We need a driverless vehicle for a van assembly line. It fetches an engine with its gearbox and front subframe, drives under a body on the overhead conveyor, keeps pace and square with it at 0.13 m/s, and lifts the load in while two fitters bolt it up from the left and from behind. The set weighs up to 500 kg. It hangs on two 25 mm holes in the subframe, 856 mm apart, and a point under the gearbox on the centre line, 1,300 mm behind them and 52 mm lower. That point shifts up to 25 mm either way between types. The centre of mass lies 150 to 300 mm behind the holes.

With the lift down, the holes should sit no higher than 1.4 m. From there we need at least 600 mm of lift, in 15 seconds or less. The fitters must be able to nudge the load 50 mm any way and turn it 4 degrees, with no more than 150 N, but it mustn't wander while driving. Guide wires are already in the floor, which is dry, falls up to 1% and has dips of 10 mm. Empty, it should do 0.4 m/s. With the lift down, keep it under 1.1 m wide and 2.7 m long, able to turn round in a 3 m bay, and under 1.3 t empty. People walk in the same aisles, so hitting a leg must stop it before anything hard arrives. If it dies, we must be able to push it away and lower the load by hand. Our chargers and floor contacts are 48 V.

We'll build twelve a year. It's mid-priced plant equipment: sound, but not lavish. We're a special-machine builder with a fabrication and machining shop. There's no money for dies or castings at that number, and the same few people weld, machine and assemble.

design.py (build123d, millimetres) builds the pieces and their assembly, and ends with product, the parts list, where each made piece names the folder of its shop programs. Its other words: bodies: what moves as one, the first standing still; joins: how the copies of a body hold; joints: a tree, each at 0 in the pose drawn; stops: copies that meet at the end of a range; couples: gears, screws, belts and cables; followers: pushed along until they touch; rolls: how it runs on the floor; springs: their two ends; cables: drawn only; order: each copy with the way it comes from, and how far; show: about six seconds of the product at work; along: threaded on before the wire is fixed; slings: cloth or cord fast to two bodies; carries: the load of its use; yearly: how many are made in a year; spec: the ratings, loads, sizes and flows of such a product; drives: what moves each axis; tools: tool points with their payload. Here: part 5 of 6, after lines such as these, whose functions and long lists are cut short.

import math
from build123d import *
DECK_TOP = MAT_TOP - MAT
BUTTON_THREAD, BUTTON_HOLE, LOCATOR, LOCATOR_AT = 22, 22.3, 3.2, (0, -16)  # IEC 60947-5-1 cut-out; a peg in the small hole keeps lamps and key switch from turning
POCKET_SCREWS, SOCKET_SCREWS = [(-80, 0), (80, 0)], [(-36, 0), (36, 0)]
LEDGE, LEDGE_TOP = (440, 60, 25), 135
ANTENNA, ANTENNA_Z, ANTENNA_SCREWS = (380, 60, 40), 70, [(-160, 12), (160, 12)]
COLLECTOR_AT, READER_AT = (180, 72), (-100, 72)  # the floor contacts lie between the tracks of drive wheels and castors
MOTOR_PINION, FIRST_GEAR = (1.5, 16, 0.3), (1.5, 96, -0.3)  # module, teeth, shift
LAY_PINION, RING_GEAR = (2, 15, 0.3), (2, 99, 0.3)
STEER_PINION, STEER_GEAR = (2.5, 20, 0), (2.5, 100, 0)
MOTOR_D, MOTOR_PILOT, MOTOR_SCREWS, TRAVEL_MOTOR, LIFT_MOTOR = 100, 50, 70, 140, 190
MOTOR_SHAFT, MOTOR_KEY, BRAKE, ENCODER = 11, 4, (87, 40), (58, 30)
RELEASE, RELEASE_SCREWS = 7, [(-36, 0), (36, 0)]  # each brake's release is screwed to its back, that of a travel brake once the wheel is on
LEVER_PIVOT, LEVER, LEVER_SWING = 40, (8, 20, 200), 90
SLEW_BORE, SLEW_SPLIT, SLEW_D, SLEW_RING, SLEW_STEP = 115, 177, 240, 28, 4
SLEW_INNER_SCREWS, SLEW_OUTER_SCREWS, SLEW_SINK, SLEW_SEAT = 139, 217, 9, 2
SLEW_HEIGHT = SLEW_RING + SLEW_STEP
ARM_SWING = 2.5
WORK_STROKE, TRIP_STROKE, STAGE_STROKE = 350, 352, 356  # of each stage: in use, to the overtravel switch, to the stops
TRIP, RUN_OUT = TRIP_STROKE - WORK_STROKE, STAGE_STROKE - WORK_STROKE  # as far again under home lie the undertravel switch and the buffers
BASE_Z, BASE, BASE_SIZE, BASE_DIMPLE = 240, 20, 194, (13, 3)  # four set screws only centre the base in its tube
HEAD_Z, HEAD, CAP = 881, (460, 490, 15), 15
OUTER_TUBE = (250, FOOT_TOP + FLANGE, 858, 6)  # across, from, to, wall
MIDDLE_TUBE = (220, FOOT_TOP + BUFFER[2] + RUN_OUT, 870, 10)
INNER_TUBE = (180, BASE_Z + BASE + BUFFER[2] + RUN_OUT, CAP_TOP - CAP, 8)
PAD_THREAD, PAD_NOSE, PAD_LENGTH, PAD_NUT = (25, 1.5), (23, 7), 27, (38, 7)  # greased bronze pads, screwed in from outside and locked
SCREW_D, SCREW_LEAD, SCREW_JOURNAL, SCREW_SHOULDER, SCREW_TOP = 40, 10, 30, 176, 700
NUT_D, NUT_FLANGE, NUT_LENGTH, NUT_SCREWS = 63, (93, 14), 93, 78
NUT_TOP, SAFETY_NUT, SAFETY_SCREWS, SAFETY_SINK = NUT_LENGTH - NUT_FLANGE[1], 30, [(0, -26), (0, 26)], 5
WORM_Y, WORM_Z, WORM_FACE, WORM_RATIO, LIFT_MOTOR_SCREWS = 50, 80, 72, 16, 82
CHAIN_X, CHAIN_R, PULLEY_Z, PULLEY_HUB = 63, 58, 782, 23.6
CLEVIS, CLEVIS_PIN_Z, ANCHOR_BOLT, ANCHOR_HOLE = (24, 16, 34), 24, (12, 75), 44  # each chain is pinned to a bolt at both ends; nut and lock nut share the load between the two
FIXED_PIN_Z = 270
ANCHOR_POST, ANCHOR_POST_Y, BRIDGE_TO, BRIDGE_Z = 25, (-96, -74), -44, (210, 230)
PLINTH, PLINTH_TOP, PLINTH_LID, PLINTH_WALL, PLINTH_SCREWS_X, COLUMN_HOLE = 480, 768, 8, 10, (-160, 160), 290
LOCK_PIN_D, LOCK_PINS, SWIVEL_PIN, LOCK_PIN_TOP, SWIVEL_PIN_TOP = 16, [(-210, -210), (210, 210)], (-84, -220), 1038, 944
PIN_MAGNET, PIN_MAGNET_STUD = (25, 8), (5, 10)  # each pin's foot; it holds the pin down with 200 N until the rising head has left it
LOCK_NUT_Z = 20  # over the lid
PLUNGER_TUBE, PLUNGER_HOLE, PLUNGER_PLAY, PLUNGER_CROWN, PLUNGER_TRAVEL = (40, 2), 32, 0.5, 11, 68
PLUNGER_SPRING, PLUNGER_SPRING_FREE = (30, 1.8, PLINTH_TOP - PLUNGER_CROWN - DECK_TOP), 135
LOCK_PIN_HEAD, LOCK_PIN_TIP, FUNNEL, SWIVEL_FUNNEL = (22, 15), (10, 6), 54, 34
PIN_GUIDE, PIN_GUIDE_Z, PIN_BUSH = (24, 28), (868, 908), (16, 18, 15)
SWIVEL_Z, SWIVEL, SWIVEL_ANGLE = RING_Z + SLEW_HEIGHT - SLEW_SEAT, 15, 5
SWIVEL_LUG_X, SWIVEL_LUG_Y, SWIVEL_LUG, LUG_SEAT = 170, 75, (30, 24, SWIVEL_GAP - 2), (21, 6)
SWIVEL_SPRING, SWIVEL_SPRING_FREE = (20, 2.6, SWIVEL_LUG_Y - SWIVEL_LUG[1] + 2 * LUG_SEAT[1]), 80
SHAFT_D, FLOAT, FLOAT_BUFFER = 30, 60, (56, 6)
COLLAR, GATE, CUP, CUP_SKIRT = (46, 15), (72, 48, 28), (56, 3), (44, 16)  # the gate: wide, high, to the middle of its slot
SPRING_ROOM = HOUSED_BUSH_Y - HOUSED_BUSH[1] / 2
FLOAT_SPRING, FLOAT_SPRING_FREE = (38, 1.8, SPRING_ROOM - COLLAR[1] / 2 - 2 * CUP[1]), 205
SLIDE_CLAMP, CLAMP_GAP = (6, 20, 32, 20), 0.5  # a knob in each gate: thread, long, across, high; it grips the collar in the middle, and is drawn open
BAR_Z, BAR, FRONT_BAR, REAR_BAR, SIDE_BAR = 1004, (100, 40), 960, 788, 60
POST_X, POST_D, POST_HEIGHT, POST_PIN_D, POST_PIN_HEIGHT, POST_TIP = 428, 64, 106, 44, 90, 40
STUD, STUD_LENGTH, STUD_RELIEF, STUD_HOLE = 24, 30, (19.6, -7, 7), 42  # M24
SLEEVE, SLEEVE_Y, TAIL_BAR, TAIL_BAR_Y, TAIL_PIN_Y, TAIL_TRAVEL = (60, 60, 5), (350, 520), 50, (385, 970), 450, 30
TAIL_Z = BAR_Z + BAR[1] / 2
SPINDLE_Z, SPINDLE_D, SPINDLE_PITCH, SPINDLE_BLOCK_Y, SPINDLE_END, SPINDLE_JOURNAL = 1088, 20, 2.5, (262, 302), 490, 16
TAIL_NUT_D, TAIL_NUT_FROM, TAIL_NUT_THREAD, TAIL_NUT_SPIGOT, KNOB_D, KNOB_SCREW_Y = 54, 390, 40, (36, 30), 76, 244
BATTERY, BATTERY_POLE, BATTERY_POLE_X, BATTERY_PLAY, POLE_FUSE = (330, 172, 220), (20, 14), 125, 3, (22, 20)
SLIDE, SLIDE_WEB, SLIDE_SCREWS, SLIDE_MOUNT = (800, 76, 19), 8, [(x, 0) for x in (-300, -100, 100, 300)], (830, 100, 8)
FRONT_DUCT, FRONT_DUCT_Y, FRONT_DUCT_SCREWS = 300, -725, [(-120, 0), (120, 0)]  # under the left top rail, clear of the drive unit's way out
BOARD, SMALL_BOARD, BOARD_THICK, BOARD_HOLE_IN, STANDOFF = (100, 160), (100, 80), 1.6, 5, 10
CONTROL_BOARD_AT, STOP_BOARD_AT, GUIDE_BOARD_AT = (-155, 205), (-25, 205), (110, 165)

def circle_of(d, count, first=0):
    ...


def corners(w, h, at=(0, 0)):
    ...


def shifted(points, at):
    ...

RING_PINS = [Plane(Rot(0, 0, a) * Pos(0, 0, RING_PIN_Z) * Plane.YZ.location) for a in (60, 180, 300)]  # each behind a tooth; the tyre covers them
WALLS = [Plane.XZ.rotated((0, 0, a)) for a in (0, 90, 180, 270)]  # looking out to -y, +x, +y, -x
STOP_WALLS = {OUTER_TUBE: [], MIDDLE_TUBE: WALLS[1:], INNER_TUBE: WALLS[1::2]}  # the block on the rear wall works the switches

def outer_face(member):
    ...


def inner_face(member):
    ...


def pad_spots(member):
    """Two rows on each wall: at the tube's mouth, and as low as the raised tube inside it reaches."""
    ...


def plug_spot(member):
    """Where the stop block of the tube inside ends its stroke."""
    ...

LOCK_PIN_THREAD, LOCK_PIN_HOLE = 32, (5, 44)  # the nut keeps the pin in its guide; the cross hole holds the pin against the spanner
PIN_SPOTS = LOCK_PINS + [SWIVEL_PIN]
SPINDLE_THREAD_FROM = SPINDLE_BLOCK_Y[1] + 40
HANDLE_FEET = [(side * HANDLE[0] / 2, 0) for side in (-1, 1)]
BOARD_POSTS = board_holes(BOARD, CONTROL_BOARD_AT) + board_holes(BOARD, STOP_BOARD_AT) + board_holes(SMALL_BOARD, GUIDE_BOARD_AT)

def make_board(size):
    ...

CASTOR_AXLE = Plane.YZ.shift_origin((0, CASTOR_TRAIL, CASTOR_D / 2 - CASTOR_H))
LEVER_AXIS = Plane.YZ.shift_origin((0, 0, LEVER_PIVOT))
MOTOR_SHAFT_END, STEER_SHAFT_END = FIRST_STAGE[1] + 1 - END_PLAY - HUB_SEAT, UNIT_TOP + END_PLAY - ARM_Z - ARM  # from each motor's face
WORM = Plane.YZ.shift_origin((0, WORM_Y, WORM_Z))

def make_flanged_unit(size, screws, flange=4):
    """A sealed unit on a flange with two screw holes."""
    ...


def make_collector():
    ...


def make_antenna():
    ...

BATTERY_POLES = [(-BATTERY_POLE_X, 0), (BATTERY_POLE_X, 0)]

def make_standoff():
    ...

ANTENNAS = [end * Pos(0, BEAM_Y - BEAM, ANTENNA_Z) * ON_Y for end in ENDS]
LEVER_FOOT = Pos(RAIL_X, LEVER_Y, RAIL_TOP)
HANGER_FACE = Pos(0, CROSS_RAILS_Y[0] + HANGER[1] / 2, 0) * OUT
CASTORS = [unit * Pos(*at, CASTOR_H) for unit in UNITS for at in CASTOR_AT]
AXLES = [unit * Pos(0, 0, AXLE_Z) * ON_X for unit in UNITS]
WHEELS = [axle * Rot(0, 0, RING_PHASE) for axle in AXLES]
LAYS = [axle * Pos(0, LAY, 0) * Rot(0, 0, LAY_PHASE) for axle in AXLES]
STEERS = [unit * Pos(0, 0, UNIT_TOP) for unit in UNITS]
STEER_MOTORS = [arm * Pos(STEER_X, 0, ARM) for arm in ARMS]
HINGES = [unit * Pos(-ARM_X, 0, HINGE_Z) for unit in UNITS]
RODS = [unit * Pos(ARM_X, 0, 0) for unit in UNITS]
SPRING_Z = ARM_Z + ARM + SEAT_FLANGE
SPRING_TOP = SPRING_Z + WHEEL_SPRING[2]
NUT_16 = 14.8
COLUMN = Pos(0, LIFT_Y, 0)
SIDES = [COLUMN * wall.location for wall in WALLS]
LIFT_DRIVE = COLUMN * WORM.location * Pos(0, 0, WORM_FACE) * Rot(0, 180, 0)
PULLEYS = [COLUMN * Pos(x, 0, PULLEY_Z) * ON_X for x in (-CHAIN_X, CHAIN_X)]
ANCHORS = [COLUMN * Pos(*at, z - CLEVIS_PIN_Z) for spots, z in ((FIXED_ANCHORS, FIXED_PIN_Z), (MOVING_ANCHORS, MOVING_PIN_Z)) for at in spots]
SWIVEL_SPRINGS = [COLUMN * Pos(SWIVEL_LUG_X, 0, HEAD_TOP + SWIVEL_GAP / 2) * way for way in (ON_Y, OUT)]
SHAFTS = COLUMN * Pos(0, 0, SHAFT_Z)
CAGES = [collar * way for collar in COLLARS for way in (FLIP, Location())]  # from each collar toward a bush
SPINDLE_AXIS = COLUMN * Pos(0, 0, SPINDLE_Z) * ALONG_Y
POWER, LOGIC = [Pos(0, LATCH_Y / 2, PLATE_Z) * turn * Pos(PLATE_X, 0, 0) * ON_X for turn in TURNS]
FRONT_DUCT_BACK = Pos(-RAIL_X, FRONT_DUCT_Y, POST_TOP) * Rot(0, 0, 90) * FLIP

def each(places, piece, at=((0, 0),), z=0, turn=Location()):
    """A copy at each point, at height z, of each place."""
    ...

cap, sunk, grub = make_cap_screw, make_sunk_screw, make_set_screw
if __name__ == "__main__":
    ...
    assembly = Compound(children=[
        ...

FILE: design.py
        *each([FRONT_DUCT_BACK], cap(4, 8), FRONT_DUCT_SCREWS, 2),  # Front duct screw
        *each([LOGIC], make_standoff(), BOARD_POSTS),  # Standoff
        *each([LOGIC], make_board(BOARD), [CONTROL_BOARD_AT], STANDOFF),  # Control board
        *each([LOGIC], make_board(BOARD), [STOP_BOARD_AT], STANDOFF),  # Stop board
        *each([LOGIC], make_board(SMALL_BOARD), [GUIDE_BOARD_AT], STANDOFF),  # Guide board
        *each([LOGIC], cap(3, 6), BOARD_POSTS, STANDOFF + BOARD_THICK),  # Board screw
        *each(ANTENNAS, make_antenna()),  # Guide antenna
        *each(ANTENNAS, cap(6, 14), ANTENNA_SCREWS, 8),  # Antenna screw
        *each([HANGER_FACE], make_collector(), [COLLECTOR_AT]),  # Charging collector
        *each([HANGER_FACE], make_flanged_unit((54, 50, 60), SOCKET_SCREWS), [READER_AT]),  # Marker reader
        *each([HANGER_FACE], cap(5, 10), shifted(POCKET_SCREWS, COLLECTOR_AT) + shifted(SOCKET_SCREWS, READER_AT), 4),  # Hanger screw
    ])


# ---------------------------------------------------------------- the pieces: how many, of what, and how they look
S235, S355, C45, CRMO, ALU = "mild steel S235", "structural steel S355", "steel C45", "alloy steel 42CrMo4", "aluminium 6061-T6"
ORANGE, YELLOW, BLACK, GREEN, GREY = "#ff8a0a paint", "#ffc814 plastic", "#141512 paint", "#2b332b paint", "#5a6064 paint"
FRAME_PAINT, ZINC, BRIGHT, DARK = "#8a4a14 paint", "zinc steel", "steel", "blackened steel"
MADE = {
    (S235, FRAME_PAINT): {"Side rail": 2, "Cross rail": 2, "Top rail": 2, "Top cross rail": 2, "End tie": 2, "Front post": 2, "Rear post": 2, "Side post": 6, "Bogie plate": 2, "Bumper beam": 2,
                          "Bumper angle": 4, "Well plate": 2, "Ledge": 2, "Hinge lug": 4, "Pocket bracket": 2, "Hanger": 1, "Slide mount": 2, "Low cover boss": 4, "High cover boss": 4, "Latch boss": 4},
    (S235, ORANGE): {"Right panel": 1, "Left panel": 1, "Panel lug": 4, "Bumper carrier": 2, "Deck": 1, "Front hatch": 1, "Rear hatch": 1},
    (S235, GREY): {"Gear plate": 2, "Gear plate rib": 4, "Cable guard": 2, "Suspension arm": 2, "Hinge bar": 2, "Column foot": 1, "Anchor post": 2, "Column flange": 1, "Stage base": 1, "Mast": 1},
    (S235, ZINC): {"Steering dog": 2, "Steering stop": 4, "Anchor bar": 1, "Lift stop": 5, "Collar": 2, "Battery strap": 2, "Power plate": 1, "Logic plate": 1, "Plate shim": 4},
    (S235, DARK): {"Column cap": 1, "Clamp ring": 4, "Plunger": 2},
    (S235, BLACK): {"Plinth wall": 1, "Plinth front wall": 1, "Plinth button wall": 2, "Plinth lid": 1, "Plunger tube": 2},
    (S235, GREEN): {"Head plate": 1, "Pin guide": 3, "Spring gate": 2, "Gate bar": 1, "Swivel lug": 3, "Swivel stop": 3, "Swivel plate": 1, "Corner block": 4, "Shaft holder": 4, "Front bar": 1, "Rear bar": 1, "Side bar": 2,
                    "Tail sleeve": 1, "Tail gusset": 2, "Tail bar": 1, "Tail socket": 1, "Tail lug": 1, "Spindle block": 1},
    (S355, DARK): {"Hub": 2, "Wheel rim": 2, "Wheel spacer": 2, "Bearing housing": 1, "Middle tube": 1, "Inner tube": 1},
    (S355, GREY): {"Outer tube": 1, "Pulley axle": 1},
    (C45, DARK): {"Post": 2, "Post pin": 2, "Tail rest": 1, "Stop plug": 4},
    (CRMO, DARK): {"Float lock pin": 2, "Lift safety bar": 1},
    (C45, BRIGHT): {"Hinge pin": 2, "Tail spindle": 1},
    ("hardened shaft steel", BRIGHT): {"Long shaft": 2, "Cross shaft": 2},
    (CRMO, BRIGHT): {"Motor pinion": 2, "Lay shaft": 2, "First gear": 2, "Ring gear": 2, "Steering gear": 2, "Steering pinion": 2, "Swivel lock pin": 1},
    ("spring steel", DARK): {"Wheel spring": 2, "Swivel spring": 2, "Float spring": 4, "Plunger spring": 2},
    ("stainless steel 304", "stainless steel"): {"Battery tray": 1, "Tray end": 2},
    (ALU, "aluminium"): {"Gear cover": 2},
    (ALU, "#45463f paint"): {"Badge": 2},
    (ALU, GREEN): {"Bush housing": 4},
    (ALU, BLACK): {"Sensor base": 1, "Sensor barrel": 1, "Tail knob": 1},
    ("phosphor bronze", "bronze"): {"Hinge bush": 4, "Guide pad": 32},
    ("brass C360", "brass"): {"Tail nut": 1},
    ("acetal (POM)", "white plastic"): {"Lower spring seat": 2, "Upper spring seat": 2, "Spring cup": 8},
    ("ABS", YELLOW): {"Front cover": 1, "Rear cover": 1},
    ("ABS", "white plastic"): {"Down target": 1},
    ("plywood", "plywood"): {"Bumper board": 2},
    ("PA12", "black plastic"): {"Side pocket": 2},
    ("rubber NBR", "#c8402f rubber"): {"Mat": 1},
    ("rubber NBR", "#ff8a0a rubber"): {"Bumper flap": 2},
    ("rubber NBR", "black rubber"): {"Edge strip": 2, "Lift buffer": 4, "Float buffer": 8, "Swivel buffer": 2, "Strap pad": 2},
    ("foam", "grey foam"): {"Bumper foam": 2, "Battery packing": 12},
    ("fabric", "#23262a plastic"): {"Bumper cover": 2, "Bumper underside": 2},
    ("FR4", "green plastic"): {"Control board": 1, "Stop board": 1, "Guide board": 1},
}
# screws are set with a medium threadlocker; plain dowels are m6 in reamed holes, and are drawn at their nominal size
STANDARD = {
    "ISO4762 M3x6": {"Board screw": 12}, "ISO4762 M4x8": {"Detector screw": 2, "Unit screw": 28, "Duct screw": 4, "Side duct screw": 4, "Front duct screw": 2}, "ISO4762 M4x10": {"Motor pinion screw": 2, "Bar clip screw": 2},
    "ISO4762 M4x14": {"Lower clamp screw": 6, "Brake release screw": 6}, "ISO4762 M4x16": {"Plinth lid screw": 4}, "ISO4762 M4x20": {"Lock switch screw": 4}, "ISO4762 M4x22": {"Upper clamp screw": 6}, "ISO4762 M4x35": {"Safety nut screw": 2},
    "ISO4762 M5x10": {"Pocket screw": 4, "Hanger screw": 4}, "ISO4762 M5x12": {"Down switch screw": 2, "Plate screw": 8, "Terminal box screw": 2}, "ISO4762 M5x14": {"Socket screw": 4},
    "ISO4762 M5x30": {"Battery socket screw": 2},
    "ISO4762 M6x12": {"Strap screw": 4, "Release lever screw": 2}, "ISO4762 M6x8": {"Panel peg": 4}, "ISO4762 M6x14": {"Antenna screw": 4, "Slide screw": 8}, "ISO4762 M6x16": {"Carrier screw": 8, "Steering pinion screw": 2},
    "ISO4762 M6x20": {"Travel motor screw": 8, "Lift motor screw": 4, "Gate bar screw": 4},
    "ISO4762 M6x25": {"Hub screw": 12}, "ISO4762 M6x45": {"Gear cover screw": 12}, "ISO4762 M8x25": {"Steering motor screw": 8},
    "ISO4762 M8x30": {"Dog screw": 4, "Ball nut screw": 6, "Worm box screw": 4, "Bush housing screw": 16}, "ISO4762 M8x35": {"Inner ring screw": 16}, "ISO4762 M8x45": {"Head screw": 8},
    "ISO4762 M10x16": {"Castor screw": 16}, "ISO4762 M10x30": {"Gear plate screw": 12}, "ISO4762 M12x40": {"Steering stop screw": 4}, "ISO4762 M16x50": {"Foot bolt": 8},
    "ISO10642 M5x12": {"Deck screw": 12, "Underdeck screw": 12}, "ISO7380 M5x10": {"Tray screw": 8}, "ISO10642 M6x16": {"Handle screw": 2},
    "ISO10642 M8x16": {"Lift stop screw": 10}, "ISO10642 M8x25": {"Anchor bar screw": 4}, "ISO10642 M8x35": {"Outer ring screw": 24, "Housing screw": 4}, "ISO10642 M10x60": {"Holder screw": 8}, "ISO7380 M6x16": {"Cover screw": 8},
    "ISO4026 M5x6": {"Ball bush screw": 8}, "ISO4026 M6x8": {"Collar set screw": 2}, "ISO4026 M6x10": {"Knob set screw": 1}, "ISO4026 M8x16": {"Corner set screw": 4, "Holder set screw": 4}, "ISO4026 M8x20": {"Hinge set screw": 4}, "ISO4026 M12x12": {"Stage base screw": 4},
    "ISO4032 M12": {"Anchor nut": 4}, "ISO4035 M12": {"Anchor lock nut": 4},
    "ISO4032 M16": {"Rod nut": 8, "Lock pin nut": 3}, "ISO4035 M16": {"Droop lock nut": 2}, "ISO7089 M6": {"Cover washer": 8}, "ISO7089 M16": {"Rod washer": 2}, "CLINCH M6": {"Carrier nut": 8}, "ROD M16x400": {"Spring rod": 2},
    "ISO2338 5x8": {"Ring pin": 6}, "ISO2338 6x30": {"Gear cover dowel": 4}, "ISO2338 8x30": {"Rib dowel": 4}, "ISO2338 10x40": {"Tail stop pin": 1}, "ISO2338 12x55": {"Foot dowel": 2},
    "BEARING 6203": {"Plate bearing inner ring": 2, "Plate bearing outer ring": 2}, "BEARING 6001": {"Cover bearing inner ring": 2, "Cover bearing outer ring": 2},
}
BOUGHT = {  # each part of it: copies, material, finish, grams
    "swivel castor 150 x 50, polyurethane, 600 kg": {"Castor plate": (4, "steel", ZINC, 1000), "Castor fork": (4, "steel", ZINC, 1400), "Castor wheel": (4, "polyurethane", "#7a3018 plastic", 1900)},
    "DC servo motor 48 V 400 W 1500 rpm with 5 N m spring brake and encoder": {
        "Travel motor stator": (2, "steel", BLACK, 3600), "Travel motor rotor": (2, "steel", BRIGHT, 1700), "Travel brake": (2, "steel", DARK, 1000), "Travel encoder": (2, "aluminium", BLACK, 150)},
    "DC servo motor 48 V 750 W 2900 rpm with 4 N m spring brake, hollow-shaft encoder and second shaft end": {
        "Lift motor stator": (1, "steel", BLACK, 5200), "Lift motor rotor": (1, "steel", BRIGHT, 2400), "Lift brake": (1, "steel", DARK, 1000), "Lift encoder": (1, "aluminium", BLACK, 150)},
    "DC worm gear motor 48 V 150 W, 60 to 1, with absolute encoder and a hexagon 10 on the worm's free end": {
        "Steering motor": (2, "aluminium", GREY, 3600), "Steering motor output": (2, "steel", BRIGHT, 900), "Steering encoder": (2, "aluminium", BLACK, 150)},
    "worm gearbox size 50, 16 to 1": {"Worm box": (1, "aluminium", "#35608c paint", 3400), "Worm wheel": (1, "bronze", "bronze", 900), "Worm": (1, "steel", BRIGHT, 350)},
    "release kit for a spring brake 87, for a Bowden cable": {"Travel brake release": (2, "steel", ZINC, 210)},
    "release kit for a spring brake 87, with a hand lever": {"Lift brake release": (1, "steel", ZINC, 230)},
    "over-centre hand lever for two Bowden cables, latching at both ends, with a break contact 24 V 1 A": {"Release lever case": (1, "zinc", BLACK, 520), "Release lever": (1, "steel", "red paint", 310)},
    "hardened pull dowel ISO 8735 10 m6 x 40": {"Stage base dowel": (8, "steel", BRIGHT, 23)},
    "neodymium pot magnet 25 x 8 with stud M5, 200 N": {"Pin magnet": (3, "steel", ZINC, 30)},
    "snap-in pipe clip 20": {"Bar clip": (2, "PA6", "black plastic", 3)},
    "ball screw 40 x 10 with flanged nut and safety nut": {"Ball screw": (1, "steel", BRIGHT, 5500), "Ball nut": (1, "steel", BRIGHT, 1600), "Safety nut": (1, "bronze", "bronze", 450)},
    "sealed crossed-roller slewing bearing 115 x 240": {"Slewing inner ring": (3, "steel", DARK, 3000), "Slewing outer ring": (3, "steel", DARK, 3800)},
    "thin-section ball bearing 61824-2RS C3, 120 x 150 x 16": {"Wheel bearing inner ring": (4, "steel", BRIGHT, 270), "Wheel bearing outer ring": (4, "steel", BRIGHT, 380)},
    "taper roller bearing 32006, 30 x 55 x 17": {"Taper bearing cone": (2, "bearing steel 100Cr6", BRIGHT, 114), "Taper bearing cup": (2, "bearing steel 100Cr6", BRIGHT, 56)},
    "polyurethane tyre band 250 x 226 x 80, for bonding": {"Tyre": (2, "polyurethane", "#7a3018 plastic", 900)},
    "felt face seal 216 x 224 x 5": {"Wheel seal": (2, "felt", "grey felt", 6)},
    "shaft seal DIN 3760 40 x 55 x 7": {"Screw seal": (1, "rubber NBR", "black rubber", 15)},
    "shaft circlip DIN 471 120 x 4, groove 116 x 4.15": {"Hub circlip": (2, "spring steel", DARK, 85)},
    "shaft circlip DIN 471 25 x 1.2, groove 23.9 x 1.3": {"Pulley circlip": (2, "spring steel", DARK, 1.9)},
    "parallel key DIN 6885 A 5 x 5 x 14": {"Lay key": (2, "steel", BRIGHT, 2.5)},
    "parallel key DIN 6885 A 8 x 7 x 50": {"Screw key": (1, "steel", BRIGHT, 21)},
    "large washer ISO 7093 16, 17 x 50 x 3": {"Droop washer": (2, "steel", ZINC, 40)},
    "large washer 4.3 x 16 x 1.5": {"Motor pinion washer": (2, "steel", ZINC, 2.2)},
    "large washer ISO 7094 6, 6.6 x 22 x 2": {"Steering pinion washer": (2, "steel", ZINC, 5.4)},
    "slotted nut with locking screw KMK 6, M30 x 1.5": {"Screw lock nut": (1, "steel", DARK, 55)},
    "slotted nut DIN 981 KM 5, M25 x 1.5": {"Pad nut": (32, "steel", DARK, 28)},
    "slotted nut DIN 981 KM 5, M25 x 1.5, zinc plated": {"Stop plug nut": (4, "steel", ZINC, 28)},
    "wrapped composite bush 16 x 18 x 15": {"Pin bush": (6, "steel", BRIGHT, 6)},
    "leaf chain ISO 4347 LH1023 (BL523), 71 pitches, 33 kN breaking load": {"Lift chain": (2, "steel", DARK, 600), "Lift chain end": (2, "steel", DARK, 85)},
    "chain anchor bolt for LH1023, M12 x 75, with pin and split pins": {"Anchor bolt": (4, "steel", ZINC, 140)},
    "chain pulley for LH1023, tread 101, on a sealed roller bearing, bore 25, 25 kN static": {"Chain pulley": (2, "steel", DARK, 1400)},
    "sewn round bellows 410 x 356, 28 folds, 100 to 1000 long, with flanges": {"Bellows": (1, "fabric", "#8c7a3c plastic", 1800)},
    "sealed self-aligning high-load linear ball bush 30 x 47 x 68, 8.3 kN dynamic, 9.1 kN static": {"Ball bush": (8, "steel", BRIGHT, 160)},
    "star knob 32 with brass-tipped screw M6 x 20": {"Slide clamp": (2, "PA6", "yellow plastic", 25)},
    "inductive proximity switch M12 x 1 x 90, range 4, 24 V, normally closed": {"Steering switch": (4, "brass", "nickel", 45)},
    "inductive proximity switch M12 x 1 x 45, range 4, 24 V, three-wire": {"Low switch": (1, "brass", "nickel", 25)},
    "inductive proximity switch M12 x 1 x 45, range 4, 24 V 200 mA, three-wire, normally closed": {"Overtravel switch": (1, "brass", "nickel", 25)},
    "inductive proximity switch M12 x 1 x 45, range 4, 24 V 200 mA, three-wire PNP, normally closed": {"Undertravel switch": (1, "brass", "nickel", 25)},
    "flush inductive proximity switch 26 x 40 x 12, range 8, immune to magnetic fields, 24 V, three-wire": {"Lock switch": (2, "PBT-GF30", "black plastic", 30)},
    "flush inductive proximity switch M12 x 1 x 45, range 4, 24 V 200 mA, three-wire, normally closed": {"Slack chain switch": (2, "brass", "nickel", 25)},
    "photoelectric switch with background suppression in an upright housing, range 5 to 100, set to 32, 24 V, three-wire": {"Down switch": (1, "zinc", BLACK, 220)},
    "terminal box 180 x 100 x 40 with 12 terminals": {"Terminal box": (1, "aluminium", BLACK, 650)},
    "glass lens 50 x 10": {"Sensor lens": (1, "glass", "clear", 48)},
    "glass window 66 x 4": {"Sensor window": (1, "glass", "clear", 34)},
    "position-sensitive optical detector 24 V": {"Target detector": (1, "aluminium", BLACK, 180)},
    "tool-operated panel latch 44, M8": {"Latch": (4, "steel", BLACK, 50)},
    "battery socket 48 V 80 A, two poles and a pilot contact that the plug opens": {"Charging socket": (2, "PC", "white plastic", 150)},
    "snap-in signal lamp 24 V 1 W, red": {"Red lamp": (8, "PC", "#e0281c plastic", 30)},
    "snap-in signal lamp 24 V 1 W, green": {"Green lamp": (4, "PC", "#1e9a50 plastic", 30)},
    "latching stop button 22 mm, two break contacts, 24 V 3 A": {"Stop button": (4, "PA6", "red plastic", 70)},
    "key switch 22 mm, off, run and a sprung third position, four make contacts, key free only at off, 24 V 3 A": {"Key switch": (1, "zinc", "chrome", 70)},
    "push button 22 mm, one make contact, 24 V 3 A": {"Reset button": (1, "PA6", "blue plastic", 40)},
    "keyed panel socket 22 mm, 17 poles, with a cap that bridges the stop contacts": {"Pendant socket": (1, "zinc", "nickel", 50)},
    "panel nut M22 x 1.5": {"Button nut": (7, "PA6", "black plastic", 2)},
    "flexible bumper contact strip 24 x 6 x 1330, break contact at 25 N, 24 V": {"Bumper switch": (4, "rubber EPDM", "black rubber", 230)},
    "two-channel safety relay 24 V, monitored reset, three 6 A contacts, 20 ms": {"Safety relay": (1, "PA6", "yellow plastic", 200)},
    "heavy telescopic slide 76 x 19 x 800, full extension, locks in and out, 250 kg a pair": {"Slide rail": (2, "steel", ZINC, 2400), "Slide runner": (2, "steel", ZINC, 3000)},
    "bow handle 160 x 55, bar 12, M6": {"Tray handle": (1, "stainless steel 304", "stainless steel", 210)},
    "battery connector 48 V 175 A, two poles": {"Battery socket": (1, "PC", "blue plastic", 140), "Battery plug": (1, "PC", "blue plastic", 140)},
    "rubber cover for a battery pole 20": {"Pole cover": (7, "rubber EPDM", "black rubber", 8)},
    "sealed lead-acid battery 12 V 100 Ah": {"Battery": (4, "ABS", "#3c4044 plastic", 32000)},
    "four-quadrant servo amplifier 48 V, 25 A, 50 A peak, with enable and creep inputs": {"Servo amplifier": (5, "aluminium", "aluminium", 700)},
    "DC contactor 48 V 150 A with mirror contact, coil 24 V": {"Contactor": (1, "PBT-GF30 V0", "black plastic", 650)},
    "battery terminal fuse 58 V 125 A, M8": {"Pole fuse": (1, "PBT-GF30 V0", "red plastic", 40)},
    "two-pole distribution block with a 100 A fuse in its plus side": {"Main fuse": (1, "PBT-GF30 V0", "black plastic", 180)},
    "branch fuse block 58 V: 10 A for the converter, 40 A and a blocking diode for the charge line": {"Branch fuses": (1, "PBT-GF30 V0", "black plastic", 220)},
    "five-way fuse block 58 V with plus and minus bars for 150 A, fuses 10, 20, 35, 20 and 10 A": {"Drive fuses": (1, "PBT-GF30 V0", "black plastic", 330)},
    "two-pole battery isolator switch 48 V 150 A, for a padlock": {"Isolator": (1, "PBT-GF30 V0", "red plastic", 480)},
    "DC converter 48 V to 24 V, 10 A, fused": {"Converter": (1, "aluminium", "aluminium", 500)},
    "radio modem 24 V 3 W": {"Radio": (1, "aluminium", GREY, 250)},
    "horn 24 V 2 W": {"Horn": (1, "ABS", "black plastic", 120)},
    "slotted cable duct 40 x 40 x 420": {"Cable duct": (2, "PVC", "grey plastic", 130)},
    "slotted cable duct 40 x 40, cut to 420": {"Side duct": (2, "PVC", "grey plastic", 130)},
    "slotted cable duct 40 x 40, cut to 300": {"Front duct": (1, "PVC", "grey plastic", 95)},
    "split rubber cable grommet 64, gripping cables of 10, 6 and 5": {"Cable clamp": (2, "rubber EPDM", "black rubber", 70)},
    "rubber edge trim for 4 mm sheet, cut to 940": {"Edge trim": (2, "rubber EPDM", "black rubber", 35)},
    "rubber cable grommet 30 x 24 x 12": {"Grommet": (8, "rubber EPDM", "black rubber", 5)},
    "rubber blanking plug 80": {"Column plug": (1, "rubber NBR", "black rubber", 80)},
    "hexagon standoff M3 x 10": {"Standoff": (12, "brass", "brass", 2)},
    "two-coil guide wire antenna": {"Guide antenna": (2, "PVC", "black plastic", 900)},
    "sprung charging collector 48 V 80 A with blocking diode": {"Charging collector": (1, "PA6-GF30", "black plastic", 1100)},
    "floor marker reader 24 V": {"Marker reader": (1, "PBT-GF30", "black plastic", 250)},
}
COARSE = {3: 0.5, 4: 0.7, 5: 0.8, 6: 1, 8: 1.25, 10: 1.5, 12: 1.75, 16: 2, 20: 2.5, 24: 3}


def thread(male, d, z0, z1, at=((0, 0),), on=Plane.XY, pitch=0):
    return [{"male": male, "d": d, "pitch": pitch or COARSE[d], "from": on.from_local_coords((x, y, z0)), "to": on.from_local_coords((x, y, z1))} for x, y in at]


STUD_THREAD, PANEL_THREAD = thread(True, STUD, -STUD_LENGTH, STUD_RELIEF[1]), thread(True, BUTTON_THREAD, -16, 0, pitch=1.5)
PAD_OUTSIDE, PAD_INSIDE = thread(True, PAD_THREAD[0], PAD_NOSE[1], PAD_LENGTH, pitch=PAD_THREAD[1]), thread(False, PAD_THREAD[0], -PAD_NUT[1], 0, pitch=PAD_THREAD[1])


def pad_threads(member):
    return [row for side in WALLS for row in thread(False, PAD_THREAD[0], outer_face(member), inner_face(member), pad_spots(member) + [plug_spot(member)] * (side in WALLS[1::2]), side, PAD_THREAD[1])]


THREADS = {
    "Guide pad": PAD_OUTSIDE, "Stop plug": PAD_OUTSIDE, "Pad nut": PAD_INSIDE, "Stop plug nut": PAD_INSIDE, "Outer tube": pad_threads(OUTER_TUBE), "Middle tube": pad_threads(MIDDLE_TUBE),
    "Slide clamp": thread(True, SLIDE_CLAMP[0], 0, SLIDE_CLAMP[1]),
    "Anchor bolt": thread(True, ANCHOR_BOLT[0], -ANCHOR_BOLT[1], 0), "Slack chain switch": thread(True, 12, 0, 45, pitch=1),
    "Travel motor rotor": thread(False, 4, MOTOR_SHAFT_END, MOTOR_SHAFT_END - 10), "Steering motor output": thread(False, 6, STEER_SHAFT_END, STEER_SHAFT_END + 16),
    "Slide rail": thread(False, 6, SLIDE[2], SLIDE[2] - SLIDE_WEB, SLIDE_SCREWS), "Slide runner": thread(False, 5, 0, 10, SLIDE_SCREWS), "Tray handle": thread(False, 6, 0, 12, HANDLE_FEET),
    "Travel motor stator": thread(False, 6, 0, -14, circle_of(MOTOR_SCREWS, 4)),
    **dict.fromkeys(("Travel brake", "Lift brake"), thread(False, 4, -BRAKE[1], 10 - BRAKE[1], RELEASE_SCREWS)),
    "Slewing outer ring": thread(False, 8, SLEW_HEIGHT, SLEW_STEP, circle_of(SLEW_OUTER_SCREWS, 8)),
    "Worm box": thread(False, 6, WORM_FACE, WORM_FACE - 14, corners(LIFT_MOTOR_SCREWS, LIFT_MOTOR_SCREWS), WORM),
    "Battery": thread(False, 8, BATTERY[2] + BATTERY_POLE[1], BATTERY[2] + 1, BATTERY_POLES), "Pole fuse": thread(True, 8, -10, 0),
    "Ball nut": thread(False, 4, -NUT_FLANGE[1], -1, SAFETY_SCREWS),
    "Ball screw": thread(True, SCREW_JOURNAL, WORM_Z + 38, LEDGE_TOP + 1, pitch=1.5), "Screw lock nut": thread(False, SCREW_JOURNAL, -9, 0, pitch=1.5),
    "Standoff": thread(True, 3, -6, 0) + thread(False, 3, STANDOFF, STANDOFF - 7), "Latch": thread(True, 8, -16, 0),
    "Steering switch": thread(True, 12, 0, 90, pitch=1), "Low switch": thread(True, 12, 0, 45, pitch=1), "Overtravel switch": thread(True, 12, 0, 45, pitch=1),
    "Undertravel switch": thread(True, 12, 0, 45, pitch=1), "Pin magnet": thread(True, PIN_MAGNET_STUD[0], PIN_MAGNET[1] + PIN_MAGNET_STUD[1], PIN_MAGNET[1]),
    "Stop button": PANEL_THREAD, "Key switch": PANEL_THREAD, "Reset button": PANEL_THREAD, "Pendant socket": PANEL_THREAD, "Button nut": thread(False, BUTTON_THREAD, 0, 5, pitch=1.5),
    "Post": STUD_THREAD + thread(False, STUD, POST_HEIGHT, POST_HEIGHT - STUD_LENGTH - 2), "Post pin": STUD_THREAD, "Tail rest": STUD_THREAD,
    "Front bar": thread(False, STUD, BAR[1], 0, [(-POST_X, 0), (POST_X, 0)]), "Tail socket": thread(False, STUD, 0, -STUD_LENGTH - 2),
    "Float lock pin": thread(True, LOCK_PIN_D, 0, LOCK_PIN_THREAD), "Swivel lock pin": thread(True, LOCK_PIN_D, 0, LOCK_PIN_THREAD),
    "Tail spindle": thread(True, SPINDLE_D, SPINDLE_END, SPINDLE_THREAD_FROM), "Tail nut": thread(False, SPINDLE_D, TAIL_NUT_FROM, TAIL_NUT_FROM + TAIL_NUT_THREAD),
}
COUNT = {name: count for table in (MADE, STANDARD) for names in table.values() for name, count in names.items()} | {name: row[0] for parts in BOUGHT.values() for name, row in parts.items()}
PIECES = {name: {"folder": name.lower().replace(" ", "_"), "material": material, "finish": finish} for (material, finish), names in MADE.items() for name in names}
PIECES |= {name: {"bought": what} for what, names in STANDARD.items() for name in names}
PIECES |= {name: {"bought": what, "material": row[1], "finish": row[2], "grams": row[3]} for what, parts in BOUGHT.items() for name, row in parts.items()}
for name, threads in THREADS.items():
    PIECES[name]["threads"] = threads


def every(*names):
    return [f"{name}-{n + 1}" for name in names for n in range(COUNT[name])]


def share(k, *names, of=2):
    """The copies of these pieces that belong to set k of so many like sets."""
    return [f"{name}-{k * COUNT[name] // of + n + 1}" for name in names for n in range(COUNT[name] // of)]


def pick(name, *numbers):
    return [f"{name}-{n}" for n in numbers]


def joined(how, these, those):
    """Each of these is joined to its like share of those."""
    these, those = [every(side) if isinstance(side, str) else side for side in (these, those)]
    count = max(len(these), len(those))
    return [[these[k * len(these) // count], those[k * len(those) // count], how] for k in range(count)]


# ---------------------------------------------------------------- what moves
X, Y, Z = Vector(1, 0, 0), Vector(0, 1, 0), Vector(0, 0, 1)
END_NAMES, END_SIGNS = ("front", "rear"), (-1, 1)
PULLEY_TURN = math.degrees(WORK_STROKE / CHAIN_R)
BODIES, JOINTS, STOPS, COUPLES, FOLLOWERS, SPRINGS, DRIVES = {"frame": []}, [], [], [], [], [], []


def joint(name, kind, on, moves, copies, at, axis, reach=None, **more):
    BODIES[moves] = copies
    JOINTS.append({"name": name, "type": kind, "on": on, "moves": moves, "at": at.position, "axis": axis, **({"range": reach} if reach else {}), **more})


def stops(name, reach, low, high):
    STOPS.extend({"joint": name, "at": at, "between": pair} for at, pair in zip(reach, (low, high)))


def spring(copy, fixed, moving, place, z0, z1):
    # a spring is seated on two bodies, and is listed with one of them
    SPRINGS.append({"copy": copy, "from": [fixed, (place * Pos(0, 0, z0)).position], "to": [moving, (place * Pos(0, 0, z1)).position]})

for k, (end, s) in enumerate(zip(END_NAMES, END_SIGNS)):
    n, swing = k + 1, [-ARM_SWING, ARM_SWING]
    joint(f"{end} suspension", "hinge", "frame", f"{end} arm",
          share(k, "Suspension arm", "Hinge bar", "Hinge bush", "Steering motor", "Steering encoder", "Steering motor screw", "Steering stop", "Steering stop screw", "Steering switch", "Lower spring seat")
          + share(k, "Slewing outer ring", "Outer ring screw", of=3), HINGES[k], s * Y, swing)
    joint(f"{end} steering", "hinge", f"{end} arm", f"{end} drive unit",
          share(k, "Gear plate", "Gear plate rib", "Rib dowel", "Cable guard", "Cable clamp", "Wheel spacer", "Steering gear", "Gear plate screw", "Steering dog", "Dog screw", "Inner ring screw", "Hub", "Hub screw", "Hub circlip", "Travel motor stator", "Travel brake", "Travel encoder",
                "Travel motor screw", "Plate bearing outer ring", "Cover bearing outer ring", "Gear cover", "Gear cover dowel", "Gear cover screw", "Wheel seal", "Wheel bearing inner ring", "Travel brake release")
          + share(k, "Slewing inner ring", "Brake release screw", of=3), STEERS[k], Z, [-90, 90])
    joint(f"{end} steering pinion", "hinge", f"{end} arm", f"{end} steering pinion", share(k, "Steering pinion", "Steering motor output", "Steering pinion washer", "Steering pinion screw"), STEER_MOTORS[k], Z)
    joint(f"{end} travel", "hinge", f"{end} drive unit", f"{end} wheel", share(k, "Wheel rim", "Tyre", "Ring gear", "Ring pin", "Wheel bearing outer ring"), AXLES[k], X)
    joint(f"{end} lay shaft", "hinge", f"{end} drive unit", f"{end} lay shaft", share(k, "Lay shaft", "Lay key", "First gear", "Plate bearing inner ring", "Cover bearing inner ring"), LAYS[k], X)
    joint(f"{end} rotor", "hinge", f"{end} drive unit", f"{end} rotor", share(k, "Travel motor rotor", "Motor pinion", "Motor pinion washer", "Motor pinion screw"), AXLES[k], X)
    stops(f"{end} suspension", swing, share(k, "Lower spring seat", "Upper spring seat"), share(k, "Suspension arm", "Droop washer"))
    spring(f"Wheel spring-{n}", "frame", f"{end} arm", RODS[k], SPRING_TOP, SPRING_Z)
    COUPLES += [{"follows": f"{end} steering pinion", "drive": f"{end} steering", "ratio": -STEER_GEAR[1] / STEER_PINION[1], "between": share(k, "Steering pinion", "Steering gear")},
                {"follows": f"{end} lay shaft", "drive": f"{end} travel", "ratio": RING_GEAR[1] / LAY_PINION[1], "between": share(k, "Lay shaft", "Ring gear")},
                {"follows": f"{end} rotor", "drive": f"{end} lay shaft", "ratio": -FIRST_GEAR[1] / MOTOR_PINION[1], "between": share(k, "Motor pinion", "First gear")}]
    DRIVES += [{"joint": f"{end} steering", "by": share(k, "Steering motor", "Steering motor output"), "rated": 100, "peak": 200, "speed": 30},
               {"joint": f"{end} travel", "by": share(k, "Travel motor stator", "Travel motor rotor"), "rated": 50, "peak": 120, "speed": 227, "brake": True}]

for n, castor in enumerate(CASTORS, 1):
    joint(f"castor swivel {n}", "hinge", "frame", f"castor fork {n}", [f"Castor fork-{n}"], castor, Z)
    joint(f"castor wheel {n}", "hinge", f"castor fork {n}", f"castor wheel {n}", [f"Castor wheel-{n}"], castor * CASTOR_AXLE.location, X)

joint("brake release", "hinge", "frame", "release lever", every("Release lever"), LEVER_FOOT * LEVER_AXIS.location, -X, [0, LEVER_SWING], holds_by=["Release lever case-1", "Release lever-1"])
stops("brake release", [0, LEVER_SWING], *2 * [["Release lever-1", "Release lever case-1"]])

STAGE, FLOATING, FREED = [-RUN_OUT, STAGE_STROKE], [-FLOAT, FLOAT], {"lift": 100}  # the lock pins have left the float by then
joint("lift", "slide", "frame", "middle stage",
      every("Middle tube", "Stage base", "Stage base screw", "Stage base dowel", "Mast", "Pulley axle", "Pulley circlip", "Ball nut", "Safety nut", "Safety nut screw", "Ball nut screw")
      + share(1, "Guide pad", "Pad nut", "Stop plug", "Stop plug nut", "Lift buffer") + every("Lift stop")[:3] + every("Lift stop screw")[:6], COLUMN * Pos(0, 0, BASE_Z), Z, STAGE)
joint("lift second stage", "slide", "middle stage", "lift head",
      every("Inner tube", "Column cap", "Column plug", "Anchor bar", "Anchor bar screw", "Lift chain end", "Head plate", "Head screw", "Pin guide", "Pin bush", "Swivel buffer", "Down target", "Upper clamp screw", "Swivel spring")
      + share(1, "Anchor bolt", "Anchor nut", "Anchor lock nut", "Clamp ring") + every("Lift stop")[3:] + every("Lift stop screw")[6:] + pick("Swivel lug", 1, 2) + pick("Swivel stop", 1, 2) + pick("Slewing inner ring", 3),
      COLUMN * Pos(0, 0, HEAD_Z), Z, STAGE)
joint("lift screw", "hinge", "frame", "lift screw", every("Ball screw", "Taper bearing cone", "Screw lock nut", "Screw key", "Worm wheel"), COLUMN * Pos(0, 0, SCREW_SHOULDER), Z)
joint("lift rotor", "hinge", "frame", "lift rotor", every("Lift motor rotor", "Worm"), LIFT_DRIVE, X)
stops("lift", STAGE, ["Middle tube-1", "Lift buffer-1"], ["Lift stop-1", "Stop plug-1"])
stops("lift second stage", STAGE, ["Inner tube-1", "Lift buffer-3"], ["Lift stop-4", "Stop plug-3"])
COUPLES += [{"follows": "lift screw", "drive": "lift", "ratio": -360 / SCREW_LEAD, "between": ["Ball screw-1", "Ball nut-1"], "unit": True},
            {"follows": "lift rotor", "drive": "lift screw", "ratio": WORM_RATIO, "between": ["Worm-1", "Worm wheel-1"], "unit": True}]
# each chain runs from the foot over a pulley of the middle stage to the inner tube, which so rises twice as far as the nut
for n, pulley in enumerate(PULLEYS, 1):
    joint(f"pulley {n}", "hinge", "middle stage", f"pulley {n}", [f"Chain pulley-{n}"], pulley, X)
    # the chain's pull holds its fixed bolt up against the post; that of a slack chain drops onto its switch
    name, reach = f"chain anchor {n}", [BRIDGE_Z[1] + CLEVIS_PIN_Z - FIXED_PIN_Z, 0]
    joint(name, "slide", "frame", name, [f"{piece}-{n}" for piece in ("Anchor bolt", "Anchor nut", "Anchor lock nut", "Lift chain")], ANCHORS[n - 1], Z, reach, holds_by="load")
    stops(name, reach, [f"Anchor bolt-{n}", f"Anchor post-{n}"], [f"Anchor nut-{n}", f"Anchor post-{n}"])
COUPLES.append({"follows": "lift second stage", "drive": "lift", "ratio": 1, "cable": True})
DRIVES.append({"joint": "lift", "by": ["Lift motor stator-1", "Lift motor rotor-1"], "rated": 17000, "peak": 32000, "speed": 30, "brake": True})

joint("swivel", "hinge", "lift head", "swivel plate",
      every("Swivel plate", "Bush housing", "Bush housing screw") + share(2, "Slewing outer ring", "Outer ring screw", of=3) + pick("Swivel lug", 3) + pick("Swivel stop", 3) + share(1, "Ball bush", "Ball bush screw")
      + share(0, "Spring gate", "Slide clamp") + pick("Spring cup", 5, 6),
      COLUMN * Pos(0, 0, SWIVEL_Z), Z, [-SWIVEL_ANGLE, SWIVEL_ANGLE], after=FREED)
joint("float along", "slide", "swivel plate", "long slide",
      every("Long shaft", "Corner block", "Corner set screw", "Gate bar", "Gate bar screw") + share(0, "Ball bush", "Ball bush screw", "Float buffer", "Collar", "Collar set screw")
      + share(1, "Spring gate", "Slide clamp") + pick("Spring cup", 7, 8), SHAFTS, Y, FLOATING, after=FREED)
joint("float across", "slide", "long slide", "top frame",
      every("Front bar", "Rear bar", "Side bar", "Cross shaft", "Shaft holder", "Holder screw", "Holder set screw", "Post", "Post pin", "Tail sleeve", "Tail gusset", "Spindle block") + share(1, "Float buffer", "Collar", "Collar set screw"),
      SHAFTS, X, FLOATING, after=FREED)
TAIL, TAIL_TURNS = [-TAIL_TRAVEL, TAIL_TRAVEL], 360 * TAIL_TRAVEL / SPINDLE_PITCH
joint("tail screw", "hinge", "top frame", "tail spindle", every("Tail spindle", "Tail knob", "Knob set screw"), SPINDLE_AXIS * Pos(0, 0, SPINDLE_BLOCK_Y[1]), Y, [-TAIL_TURNS, TAIL_TURNS])
joint("tail rest", "slide", "top frame", "tail rest", every("Tail bar", "Tail stop pin", "Tail socket", "Tail rest", "Tail lug", "Tail nut"), COLUMN * Pos(0, TAIL_PIN_Y, TAIL_Z), Y, TAIL)
COUPLES.append({"follows": "tail rest", "drive": "tail screw", "ratio": -SPINDLE_PITCH / 360, "between": ["Tail nut-1", "Tail spindle-1"]})
stops("swivel", [-SWIVEL_ANGLE, SWIVEL_ANGLE], ["Swivel stop-3", "Swivel buffer-1"], ["Swivel stop-3", "Swivel buffer-2"])
stops("float along", FLOATING, ["Float buffer-4", "Bush housing-4"], ["Float buffer-1", "Bush housing-3"])
stops("float across", FLOATING, ["Float buffer-5", "Corner block-1"], ["Float buffer-6", "Corner block-2"])
stops("tail rest", TAIL, *2 * [["Tail stop pin-1", "Tail sleeve-1"]])
SWIVEL_SEAT = SWIVEL_LUG[1] / 2 - LUG_SEAT[1]
for n, place in enumerate(SWIVEL_SPRINGS, 1):
    spring(f"Swivel spring-{n}", "lift head", "swivel plate", place, SWIVEL_SEAT + SWIVEL_SPRING[2], SWIVEL_SEAT)
CUP_TRAVEL = [0, FLOAT_SPRING[2] - 2 * CUP_SKIRT[1]]
for n, cage in enumerate(CAGES, 1):
    cup, k = f"spring cup {n}", (n + 1) // 2
    base = ("swivel plate", "long slide")[k - 1]
    joint(cup, "slide", base, cup, [f"Spring cup-{n}", f"Float spring-{n}"], cage * Pos(0, 0, COLLAR[1] / 2), cage.z_axis.direction, CUP_TRAVEL)
    stops(cup, CUP_TRAVEL, [f"Spring cup-{n}", f"Spring gate-{k}"], pick("Spring cup", n, n + 4))
    spring(f"Float spring-{n}", base, cup, cage, SPRING_ROOM - CUP[1], COLLAR[1] / 2 + CUP[1])
    FOLLOWERS.append({"joint": cup, "between": [f"Spring cup-{n}", f"Collar-{k}"], "toward": -1})
for n, at in enumerate(LOCK_PINS, 1):
    name, place = f"plunger {n}", COLUMN * Pos(*at, DECK_TOP)
    joint(name, "slide", "frame", name, [f"Plunger-{n}", f"Plunger spring-{n}"], place * Pos(0, 0, PLUNGER_SPRING[2]), Z, [-PLUNGER_TRAVEL, 0])
    stops(name, [-PLUNGER_TRAVEL, 0], [f"Plunger-{n}", "Deck-1"], [f"Plunger-{n}", "Plinth lid-1"])
    spring(f"Plunger spring-{n}", "frame", name, place, 0, PLUNGER_SPRING[2])
LOCK_PIN_COPIES = every("Float lock pin", "Swivel lock pin")
for n, (pin, at, top, under) in enumerate(zip(LOCK_PIN_COPIES, PIN_SPOTS, (LOCK_PIN_TOP, LOCK_PIN_TOP, SWIVEL_PIN_TOP), every("Plunger", "Plinth lid")), 1):
    name, reach = f"lock pin {n}", [PIN_GUIDE_Z[1] + LOCK_PIN_HEAD[1] - top, PIN_GUIDE_Z[0] - PLINTH_TOP - LOCK_NUT_Z - NUT_16]
    joint(name, "slide", "lift head", name, [pin, f"Lock pin nut-{n}", f"Pin magnet-{n}"], COLUMN * Pos(*at, HEAD_Z), Z, reach, after=FREED)
    stops(name, reach, [pin, f"Pin guide-{n}"], [f"Lock pin nut-{n}", f"Pin guide-{n}"])
    FOLLOWERS.append({"joint": name, "between": [f"Pin magnet-{n}", under], "toward": -1})

# ---------------------------------------------------------------- what holds
# Welds are MAG fillets, those of the stainless tray TIG.
# The glue of the tyres is a hot bond, made before the bearings go in; the mat is glued along the deck's middle only, and folds back from hatches and screws
PLINTH_WALL_COPIES = every("Plinth button wall", "Plinth front wall", "Plinth wall")
JOINS = [
    *[pair for plate in every("Bogie plate") + every("Cross rail", "Well plate", "Slide mount") for pair in joined("weld", [plate], "Side rail")],
    *[pair for rail in every("Top cross rail", "End tie") for pair in joined("weld", [rail], "Top rail")],
    *[pair for post in ("Front post", "Rear post", "Side post") for rail in ("Side rail", "Top rail") for pair in joined("weld", post, rail)],
    *[pair for boss in ("Low cover boss", "High cover boss") for pair in joined("weld", boss, pick("Front post", 2, 1) + every("Rear post"))],
    *joined("weld", "Latch boss", pick("Side post", 1, 3, 6, 4)), *joined("weld", "Bumper beam", "Bogie plate"), *joined("weld", "Hinge lug", "Bogie plate"), *joined("weld", "Ledge", "Well plate"),
    *joined("weld", "Pocket bracket", "Side rail"), *joined("weld", "Hanger", ["Cross rail-1"]), *joined("weld", "Hinge bar", "Suspension arm"),
    *joined("weld", "Anchor post", "Column foot"), *joined("weld", "Column flange", "Outer tube"), *joined("weld", "Mast", "Stage base"), *joined("weld", "Pulley axle", "Mast"),
    *joined("weld", "Gear plate rib", "Gear plate"), *joined("weld", "Cable guard", "Gear plate"), *joined("weld", "Pin guide", "Head plate"), *joined("weld", "Spring gate", every("Swivel plate", "Gate bar")),
    *joined("weld", "Column cap", "Inner tube"), *joined("weld", PLINTH_WALL_COPIES, PLINTH_WALL_COPIES[1:] + PLINTH_WALL_COPIES[:1]),
    *joined("weld", "Swivel lug", ["Head plate-1", "Head plate-1", "Swivel plate-1"]), *joined("weld", "Side bar", "Front bar"), *joined("weld", "Side bar", "Rear bar"),
    *joined("weld", every("Tail sleeve", "Tail gusset", "Spindle block"), "Rear bar"), *joined("weld", "Tail gusset", "Tail sleeve"), *joined("weld", every("Tail socket", "Tail lug"), "Tail bar"),
    *joined("weld", "Panel lug", every("Right panel", "Left panel")), *joined("weld", "Tray end", "Battery tray"),
    *joined("weld", "Bumper angle", "Bumper beam"), *joined("weld", "Bumper angle", pick("Side rail", 2, 1, 1, 2)), *joined("weld", "Swivel stop", ["Head plate-1", "Head plate-1", "Swivel plate-1"]),
    *joined("weld", "Plunger tube", PLINTH_WALL_COPIES[2:] + PLINTH_WALL_COPIES[:2]),
    *joined("glue", "Tyre", "Wheel rim"), *joined("press", "Ring pin", "Wheel rim"), *joined("press", "Ring gear", "Wheel rim"), *joined("press", "Wheel bearing outer ring", "Wheel rim"),
    *joined("press", "First gear", "Lay shaft"), *joined("press", "Rib dowel", "Gear plate rib"), *joined("press", "Cable clamp", "Steering gear"),
    *joined("press", "Plate bearing inner ring", "Lay shaft"), *joined("press", "Cover bearing inner ring", "Lay shaft"),
    *joined("press", "Gear cover dowel", "Gear plate"), *joined("press", "Pin bush", 2 * every("Pin guide")), *joined("press", "Pole cover", pick("Battery", 1, 1, 2, 2, 3, 3, 4)),
    *joined("press", "Hinge bush", "Hinge bar"), *joined("press", "Carrier nut", "Bumper carrier"), *joined("press", "Taper bearing cup", "Bearing housing"), *joined("press", "Taper bearing cone", "Ball screw"),
    *joined("press", "Screw seal", "Bearing housing"), *joined("press", "Foot dowel", pick("Ledge", 2, 1)), *joined("press", "Stage base dowel", "Stage base"), *joined("press", "Tail stop pin", "Tail bar"),
    *joined("press", "Tail nut", "Tail lug"), *joined("press", "Sensor barrel", "Sensor base"),
    *joined("press", "Grommet", every("Bogie plate", "Bumper beam")), *joined("press", "Column plug", "Column cap"),
    *joined("glue", "Edge trim", every("Power plate", "Logic plate")), *joined("glue", "Strap pad", "Battery strap"), *joined("glue", "Battery packing", "Battery"),
    *joined("linked", every("Lift chain", "Lift chain end"), "Anchor bolt"), *joined("snap", "Hub circlip", "Hub"), *joined("snap", "Pulley circlip", "Pulley axle"),
    *joined("snap", "Red lamp", every("Front cover", "Rear cover")), *joined("snap", "Green lamp", every("Front cover", "Rear cover")), *joined("snap", "Lift safety bar", "Bar clip"),
    *joined("glue", "Swivel buffer", pick("Swivel stop", 1, 2)), *joined("glue", "Down target", "Head plate"), *joined("glue", "Bumper board", "Bumper carrier"), *joined("glue", "Bumper cover", "Bumper board"),
    *joined("glue", "Wheel seal", "Gear plate"), *joined("glue", "Lift buffer", every("Column foot", "Stage base")), *joined("glue", "Mat", "Deck"), *joined("glue", "Edge strip", "Top rail"),
    *joined("glue", "Float buffer", every("Corner block", "Shaft holder")), *joined("glue", every("Sensor lens", "Sensor window"), "Sensor barrel"),
    *joined("glue", "Badge", every("Front cover", "Rear cover")), *joined("glue", "Bumper switch", "Bumper foam"), *joined("sew", "Bumper cover", "Bumper underside"), *joined("glue", "Bumper flap", "Bumper cover"),
    *[pair for skin in ("Bumper cover", "Bumper underside") for under in ("Bumper foam", "Bumper carrier") for pair in joined("glue", skin, under)],
]


# ---------------------------------------------------------------- order of assembly
# what is "wound" in place is laid round by hand: the chains, each pinned to its two bolts, the bumpers' strips and the edge trims
def put(copies, way=None, travel=0):
    return {"put": every(copies) if isinstance(copies, str) else copies, **({"from": way, "travel": travel} if travel else {})}


def built_aside(name, work, way, travel):
    return [{"group": name, "steps": work}, put(["@" + name], way, travel)]


def both_ways(names, way, travel):
    """The first half of the copies comes from that way, the second from the other side."""
    return [put(share(k, *names), side * way, travel) for k, side in enumerate((1, -1))]


def drive_unit(k):
    end, out = END_NAMES[k], END_SIGNS[k] * X
    mine, third = lambda *names: share(k, *names), lambda *names: share(k, *names, of=3)
    bearings = [[f"Wheel bearing {ring} ring-{2 * k + n}" for ring in ("inner", "outer")] for n in (1, 2)]
    wheel = [put(mine("Wheel rim")), put(mine("Ring gear"), out, 30), *[put([pin], (WHEELS[k] * place.location).z_axis.direction, 15) for pin, place in zip(mine("Ring pin"), RING_PINS)],
             put(mine("Tyre"), -out, 90), put(bearings[0], -out, 30), put(mine("Wheel spacer"), out, 70), put(bearings[1], out, 50)]
    gear = [put(mine("Steering gear")), put(mine("Steering dog"), -Z, 20), put(mine("Dog screw"), -Z, 35), put(mine("Cable clamp"), Z, 25)]
    arm = [put(mine("Suspension arm")), put(mine("Hinge bar"), -out, 30), *[put([bush], side * END_SIGNS[k] * Y, 30) for bush, side in zip(mine("Hinge bush"), (-1, 1))],
           put(mine("Steering stop"), -Z, 20), put(mine("Steering stop screw"), Z, 45), put(mine("Steering switch"), Z, 75)]
    motor = [put(mine("Steering motor", "Steering motor output", "Steering encoder")), *[put(mine(name), -Z, 30) for name in ("Steering pinion", "Steering pinion washer", "Steering pinion screw")]]
    work = [put(mine("Gear plate")), put(mine("Gear plate rib"), -out, 20), put(mine("Cable guard"), -out, 100), put(mine("Rib dowel"), Z, 20),
            put(mine("Plate bearing inner ring", "Plate bearing outer ring"), out, 20), put(mine("Hub"), -out, 20), put(mine("Hub screw"), out, 35),
            put(mine("Lay shaft"), -out, 150), put(mine("Lay key"), LAYS[k].x_axis.direction, 110),
            put(mine("Travel motor stator", "Travel motor rotor", "Travel brake", "Travel encoder"), -out, 145), put(mine("Travel motor screw"), out, 40),
            *[put(mine(name), out, 30) for name in ("Motor pinion", "Motor pinion washer", "Motor pinion screw", "First gear")], put(mine("Cover bearing inner ring", "Cover bearing outer ring"), out, 15),
            put(mine("Gear cover dowel"), out, 50), put(mine("Gear cover"), out, 35), put(mine("Gear cover screw"), out, 50), put(mine("Wheel seal"), -out, 215),
            *built_aside(f"{end} wheel", wheel, -out, 215), put(mine("Hub circlip"), -out, 125), put(mine("Travel brake release"), -out, 40), put(third("Brake release screw"), -out, 40),
            *built_aside(f"{end} steering gear", gear, Z, 30), put(mine("Gear plate screw"), Z, 50),
            put(third("Slewing inner ring", "Slewing outer ring"), Z, 20), put(mine("Inner ring screw"), Z, 50), *built_aside(f"{end} arm", arm, Z, 80), put(third("Outer ring screw"), Z, 60),
            *built_aside(f"{end} steering motor", motor, Z, 100), put(mine("Steering motor screw"), Z, 100)]
    nuts = mine("Rod nut")
    return [put(mine("Spring rod"), Z, 460), *[put([copy], Z, 450) for copy in nuts[:2] + mine("Droop washer", "Droop lock nut")], *built_aside(f"{end} drive unit", work, Z, 680),
            put(mine("Hinge pin"), END_SIGNS[k] * Y, 145), put(mine("Hinge set screw"), Z, 40),
            *[put([copy], Z, 300) for copy in mine("Lower spring seat", "Wheel spring", "Upper spring seat", "Rod washer") + nuts[2:]]]


SIDE_WAYS = [side.z_axis.direction for side in SIDES]


def stop_blocks(first, member):
    """A moving tube takes its stop blocks."""
    return [put(share(n, name, of=COUNT["Lift stop"]), wall.z_dir, 25) for n, wall in enumerate(STOP_WALLS[member], first) for name in ("Lift stop", "Lift stop screw")]


def closed(k):
    """The pads and stop plugs that shut a stage in; all are screwed in from outside, set and locked."""
    return [*[put(share(n, name, of=8), way, 30) for n, way in enumerate(SIDE_WAYS, 4 * k) for name in ("Guide pad", "Pad nut")],
            *[put(share(n, name, of=4), way, 30) for n, way in enumerate((X, -X), 2 * k) for name in ("Stop plug", "Stop plug nut")]]


# The taper bearings come apart: their cups are pressed into the bare housing, and each cone onto the screw, whose free end stands on the anvil.
# For the lower cone that is a fork, which enters the mast astride the axle; the lock nut then sets the pair.
HOUSING_WORK = [put("Bearing housing"), *both_ways(["Taper bearing cup"], -Z, 40)]
MAST_WORK = [put("Stage base"), put("Mast", Z, 20), put("Pulley axle", X, 130), put(share(1, "Lift buffer"), Z, 20)]
SCREW_WORK = [put(every("Ball screw", "Ball nut", "Safety nut")), put("Safety nut screw", -Z, 160), put("Screw seal", -Z, 160), put(pick("Taper bearing cone", 2), -Z, 160),
              *built_aside("mast", MAST_WORK, Z, 500), put("Ball nut screw", -Z, 40),
              *built_aside("bearing housing", HOUSING_WORK, -Z, 160), put(pick("Taper bearing cone", 1), -Z, 120), put("Screw lock nut", -Z, 100)]
ANCHOR_WORK = [put("Anchor bar"), *built_aside("moving anchors", [put(share(1, "Anchor bolt")), put(share(1, "Anchor lock nut"), -Z, 80)], Z, 70), put(share(1, "Anchor nut"), -Z, 30)]
COLUMN_WORK = [
    put("Column foot"), put("Anchor post", Z, 20), put(share(0, "Lift buffer"), Z, 20),
    *built_aside("ball screw", SCREW_WORK, Z, 700), put("Housing screw", -Z, 45), put("Screw key", X, 20), put("Slack chain switch", -Z, 25),
    put(every("Worm box", "Worm wheel", "Worm"), -Z, 100), put("Worm box screw", -Z, 40), put(every("Lift motor stator", "Lift motor rotor", "Lift brake", "Lift encoder"), X, 180), put("Lift motor screw", X, 30),
    put("Lift brake release", X, 60), put(share(2, "Brake release screw", of=3), X, 60),
    put(share(0, "Anchor bolt"), Z, 100), *[{"put": [f"{name}-{n}"], "path": [-down * Z, 60 * way]} for name, down in (("Anchor nut", 40), ("Anchor lock nut", 30)) for n, way in ((1, -X), (2, X))],
    *both_ways(["Chain pulley"], -X, 40), *both_ways(["Pulley circlip"], -X, 20), {"group": "anchor bar", "steps": ANCHOR_WORK}, {"put": ["@anchor bar"], "path": [30 * Z, 80 * Y]}, {"put": every("Lift chain", "Lift chain end"), "in_place": "wound"},
    *built_aside("inner tube", [put("Inner tube"), put("Column cap", Z, 20), put("Column plug", Z, 20), *stop_blocks(3, INNER_TUBE)], Z, 630), put("Anchor bar screw", Y, 30),
    *built_aside("middle tube", [put("Middle tube"), *stop_blocks(0, MIDDLE_TUBE)], Z, 750), *[put(share(n, name, of=4), way, 45) for name in ("Stage base screw", "Stage base dowel") for n, way in enumerate(SIDE_WAYS)], *closed(1),
    *built_aside("outer tube", [put("Outer tube"), put("Column flange", -Z, 20)], Z, 750), *closed(0), put(every("Low switch", "Overtravel switch", "Undertravel switch"), Y, 30),
]
PLINTH_WORK = [
    put("Plinth lid"), *[put([wall], -Z, 20) for wall in PLINTH_WALL_COPIES], put("Bellows", Z, 20), put(pick("Clamp ring", 1, 3), -Y, 230), put(pick("Clamp ring", 2, 4), Y, 230),
    put("Lower clamp screw", -Z, 30), put("Plinth lid screw", Z, 25), put("Down switch", Z, 120), put("Down switch screw", Z, 120),
    *[put(name, -Z, 110) for name in ("Plunger tube", "Plunger", "Plunger spring")], put("Lock switch", Z, 120), put("Lock switch screw", Z, 120),
    *[step for n, way in ((3, Y), (4, X)) for step in (put([f"Stop button-{n}"], way, 60), put([f"Button nut-{n + 3}"], -way, 50))],
]
HEAD_WORK = [put("Head plate"), put(pick("Swivel lug", 1, 2), Z, 20), put("Pin guide", Z, 30), put(pick("Swivel stop", 1, 2), Z, 20), put(share(0, "Pin bush"), -Z, 20), put(share(1, "Pin bush"), Z, 20),
             put("Swivel buffer", Z, 30), put("Down target", -Z, 20), put(LOCK_PIN_COPIES, Z, 150), put("Lock pin nut", -Z, 35), put("Pin magnet", -Z, 20)]
SENSOR_WORK = [put("Sensor base"), put("Sensor barrel", Z, 20), put("Sensor lens", Z, 60), put("Sensor window", Z, 20), put("Target detector", -Z, 50), put("Detector screw", -Z, 50)]
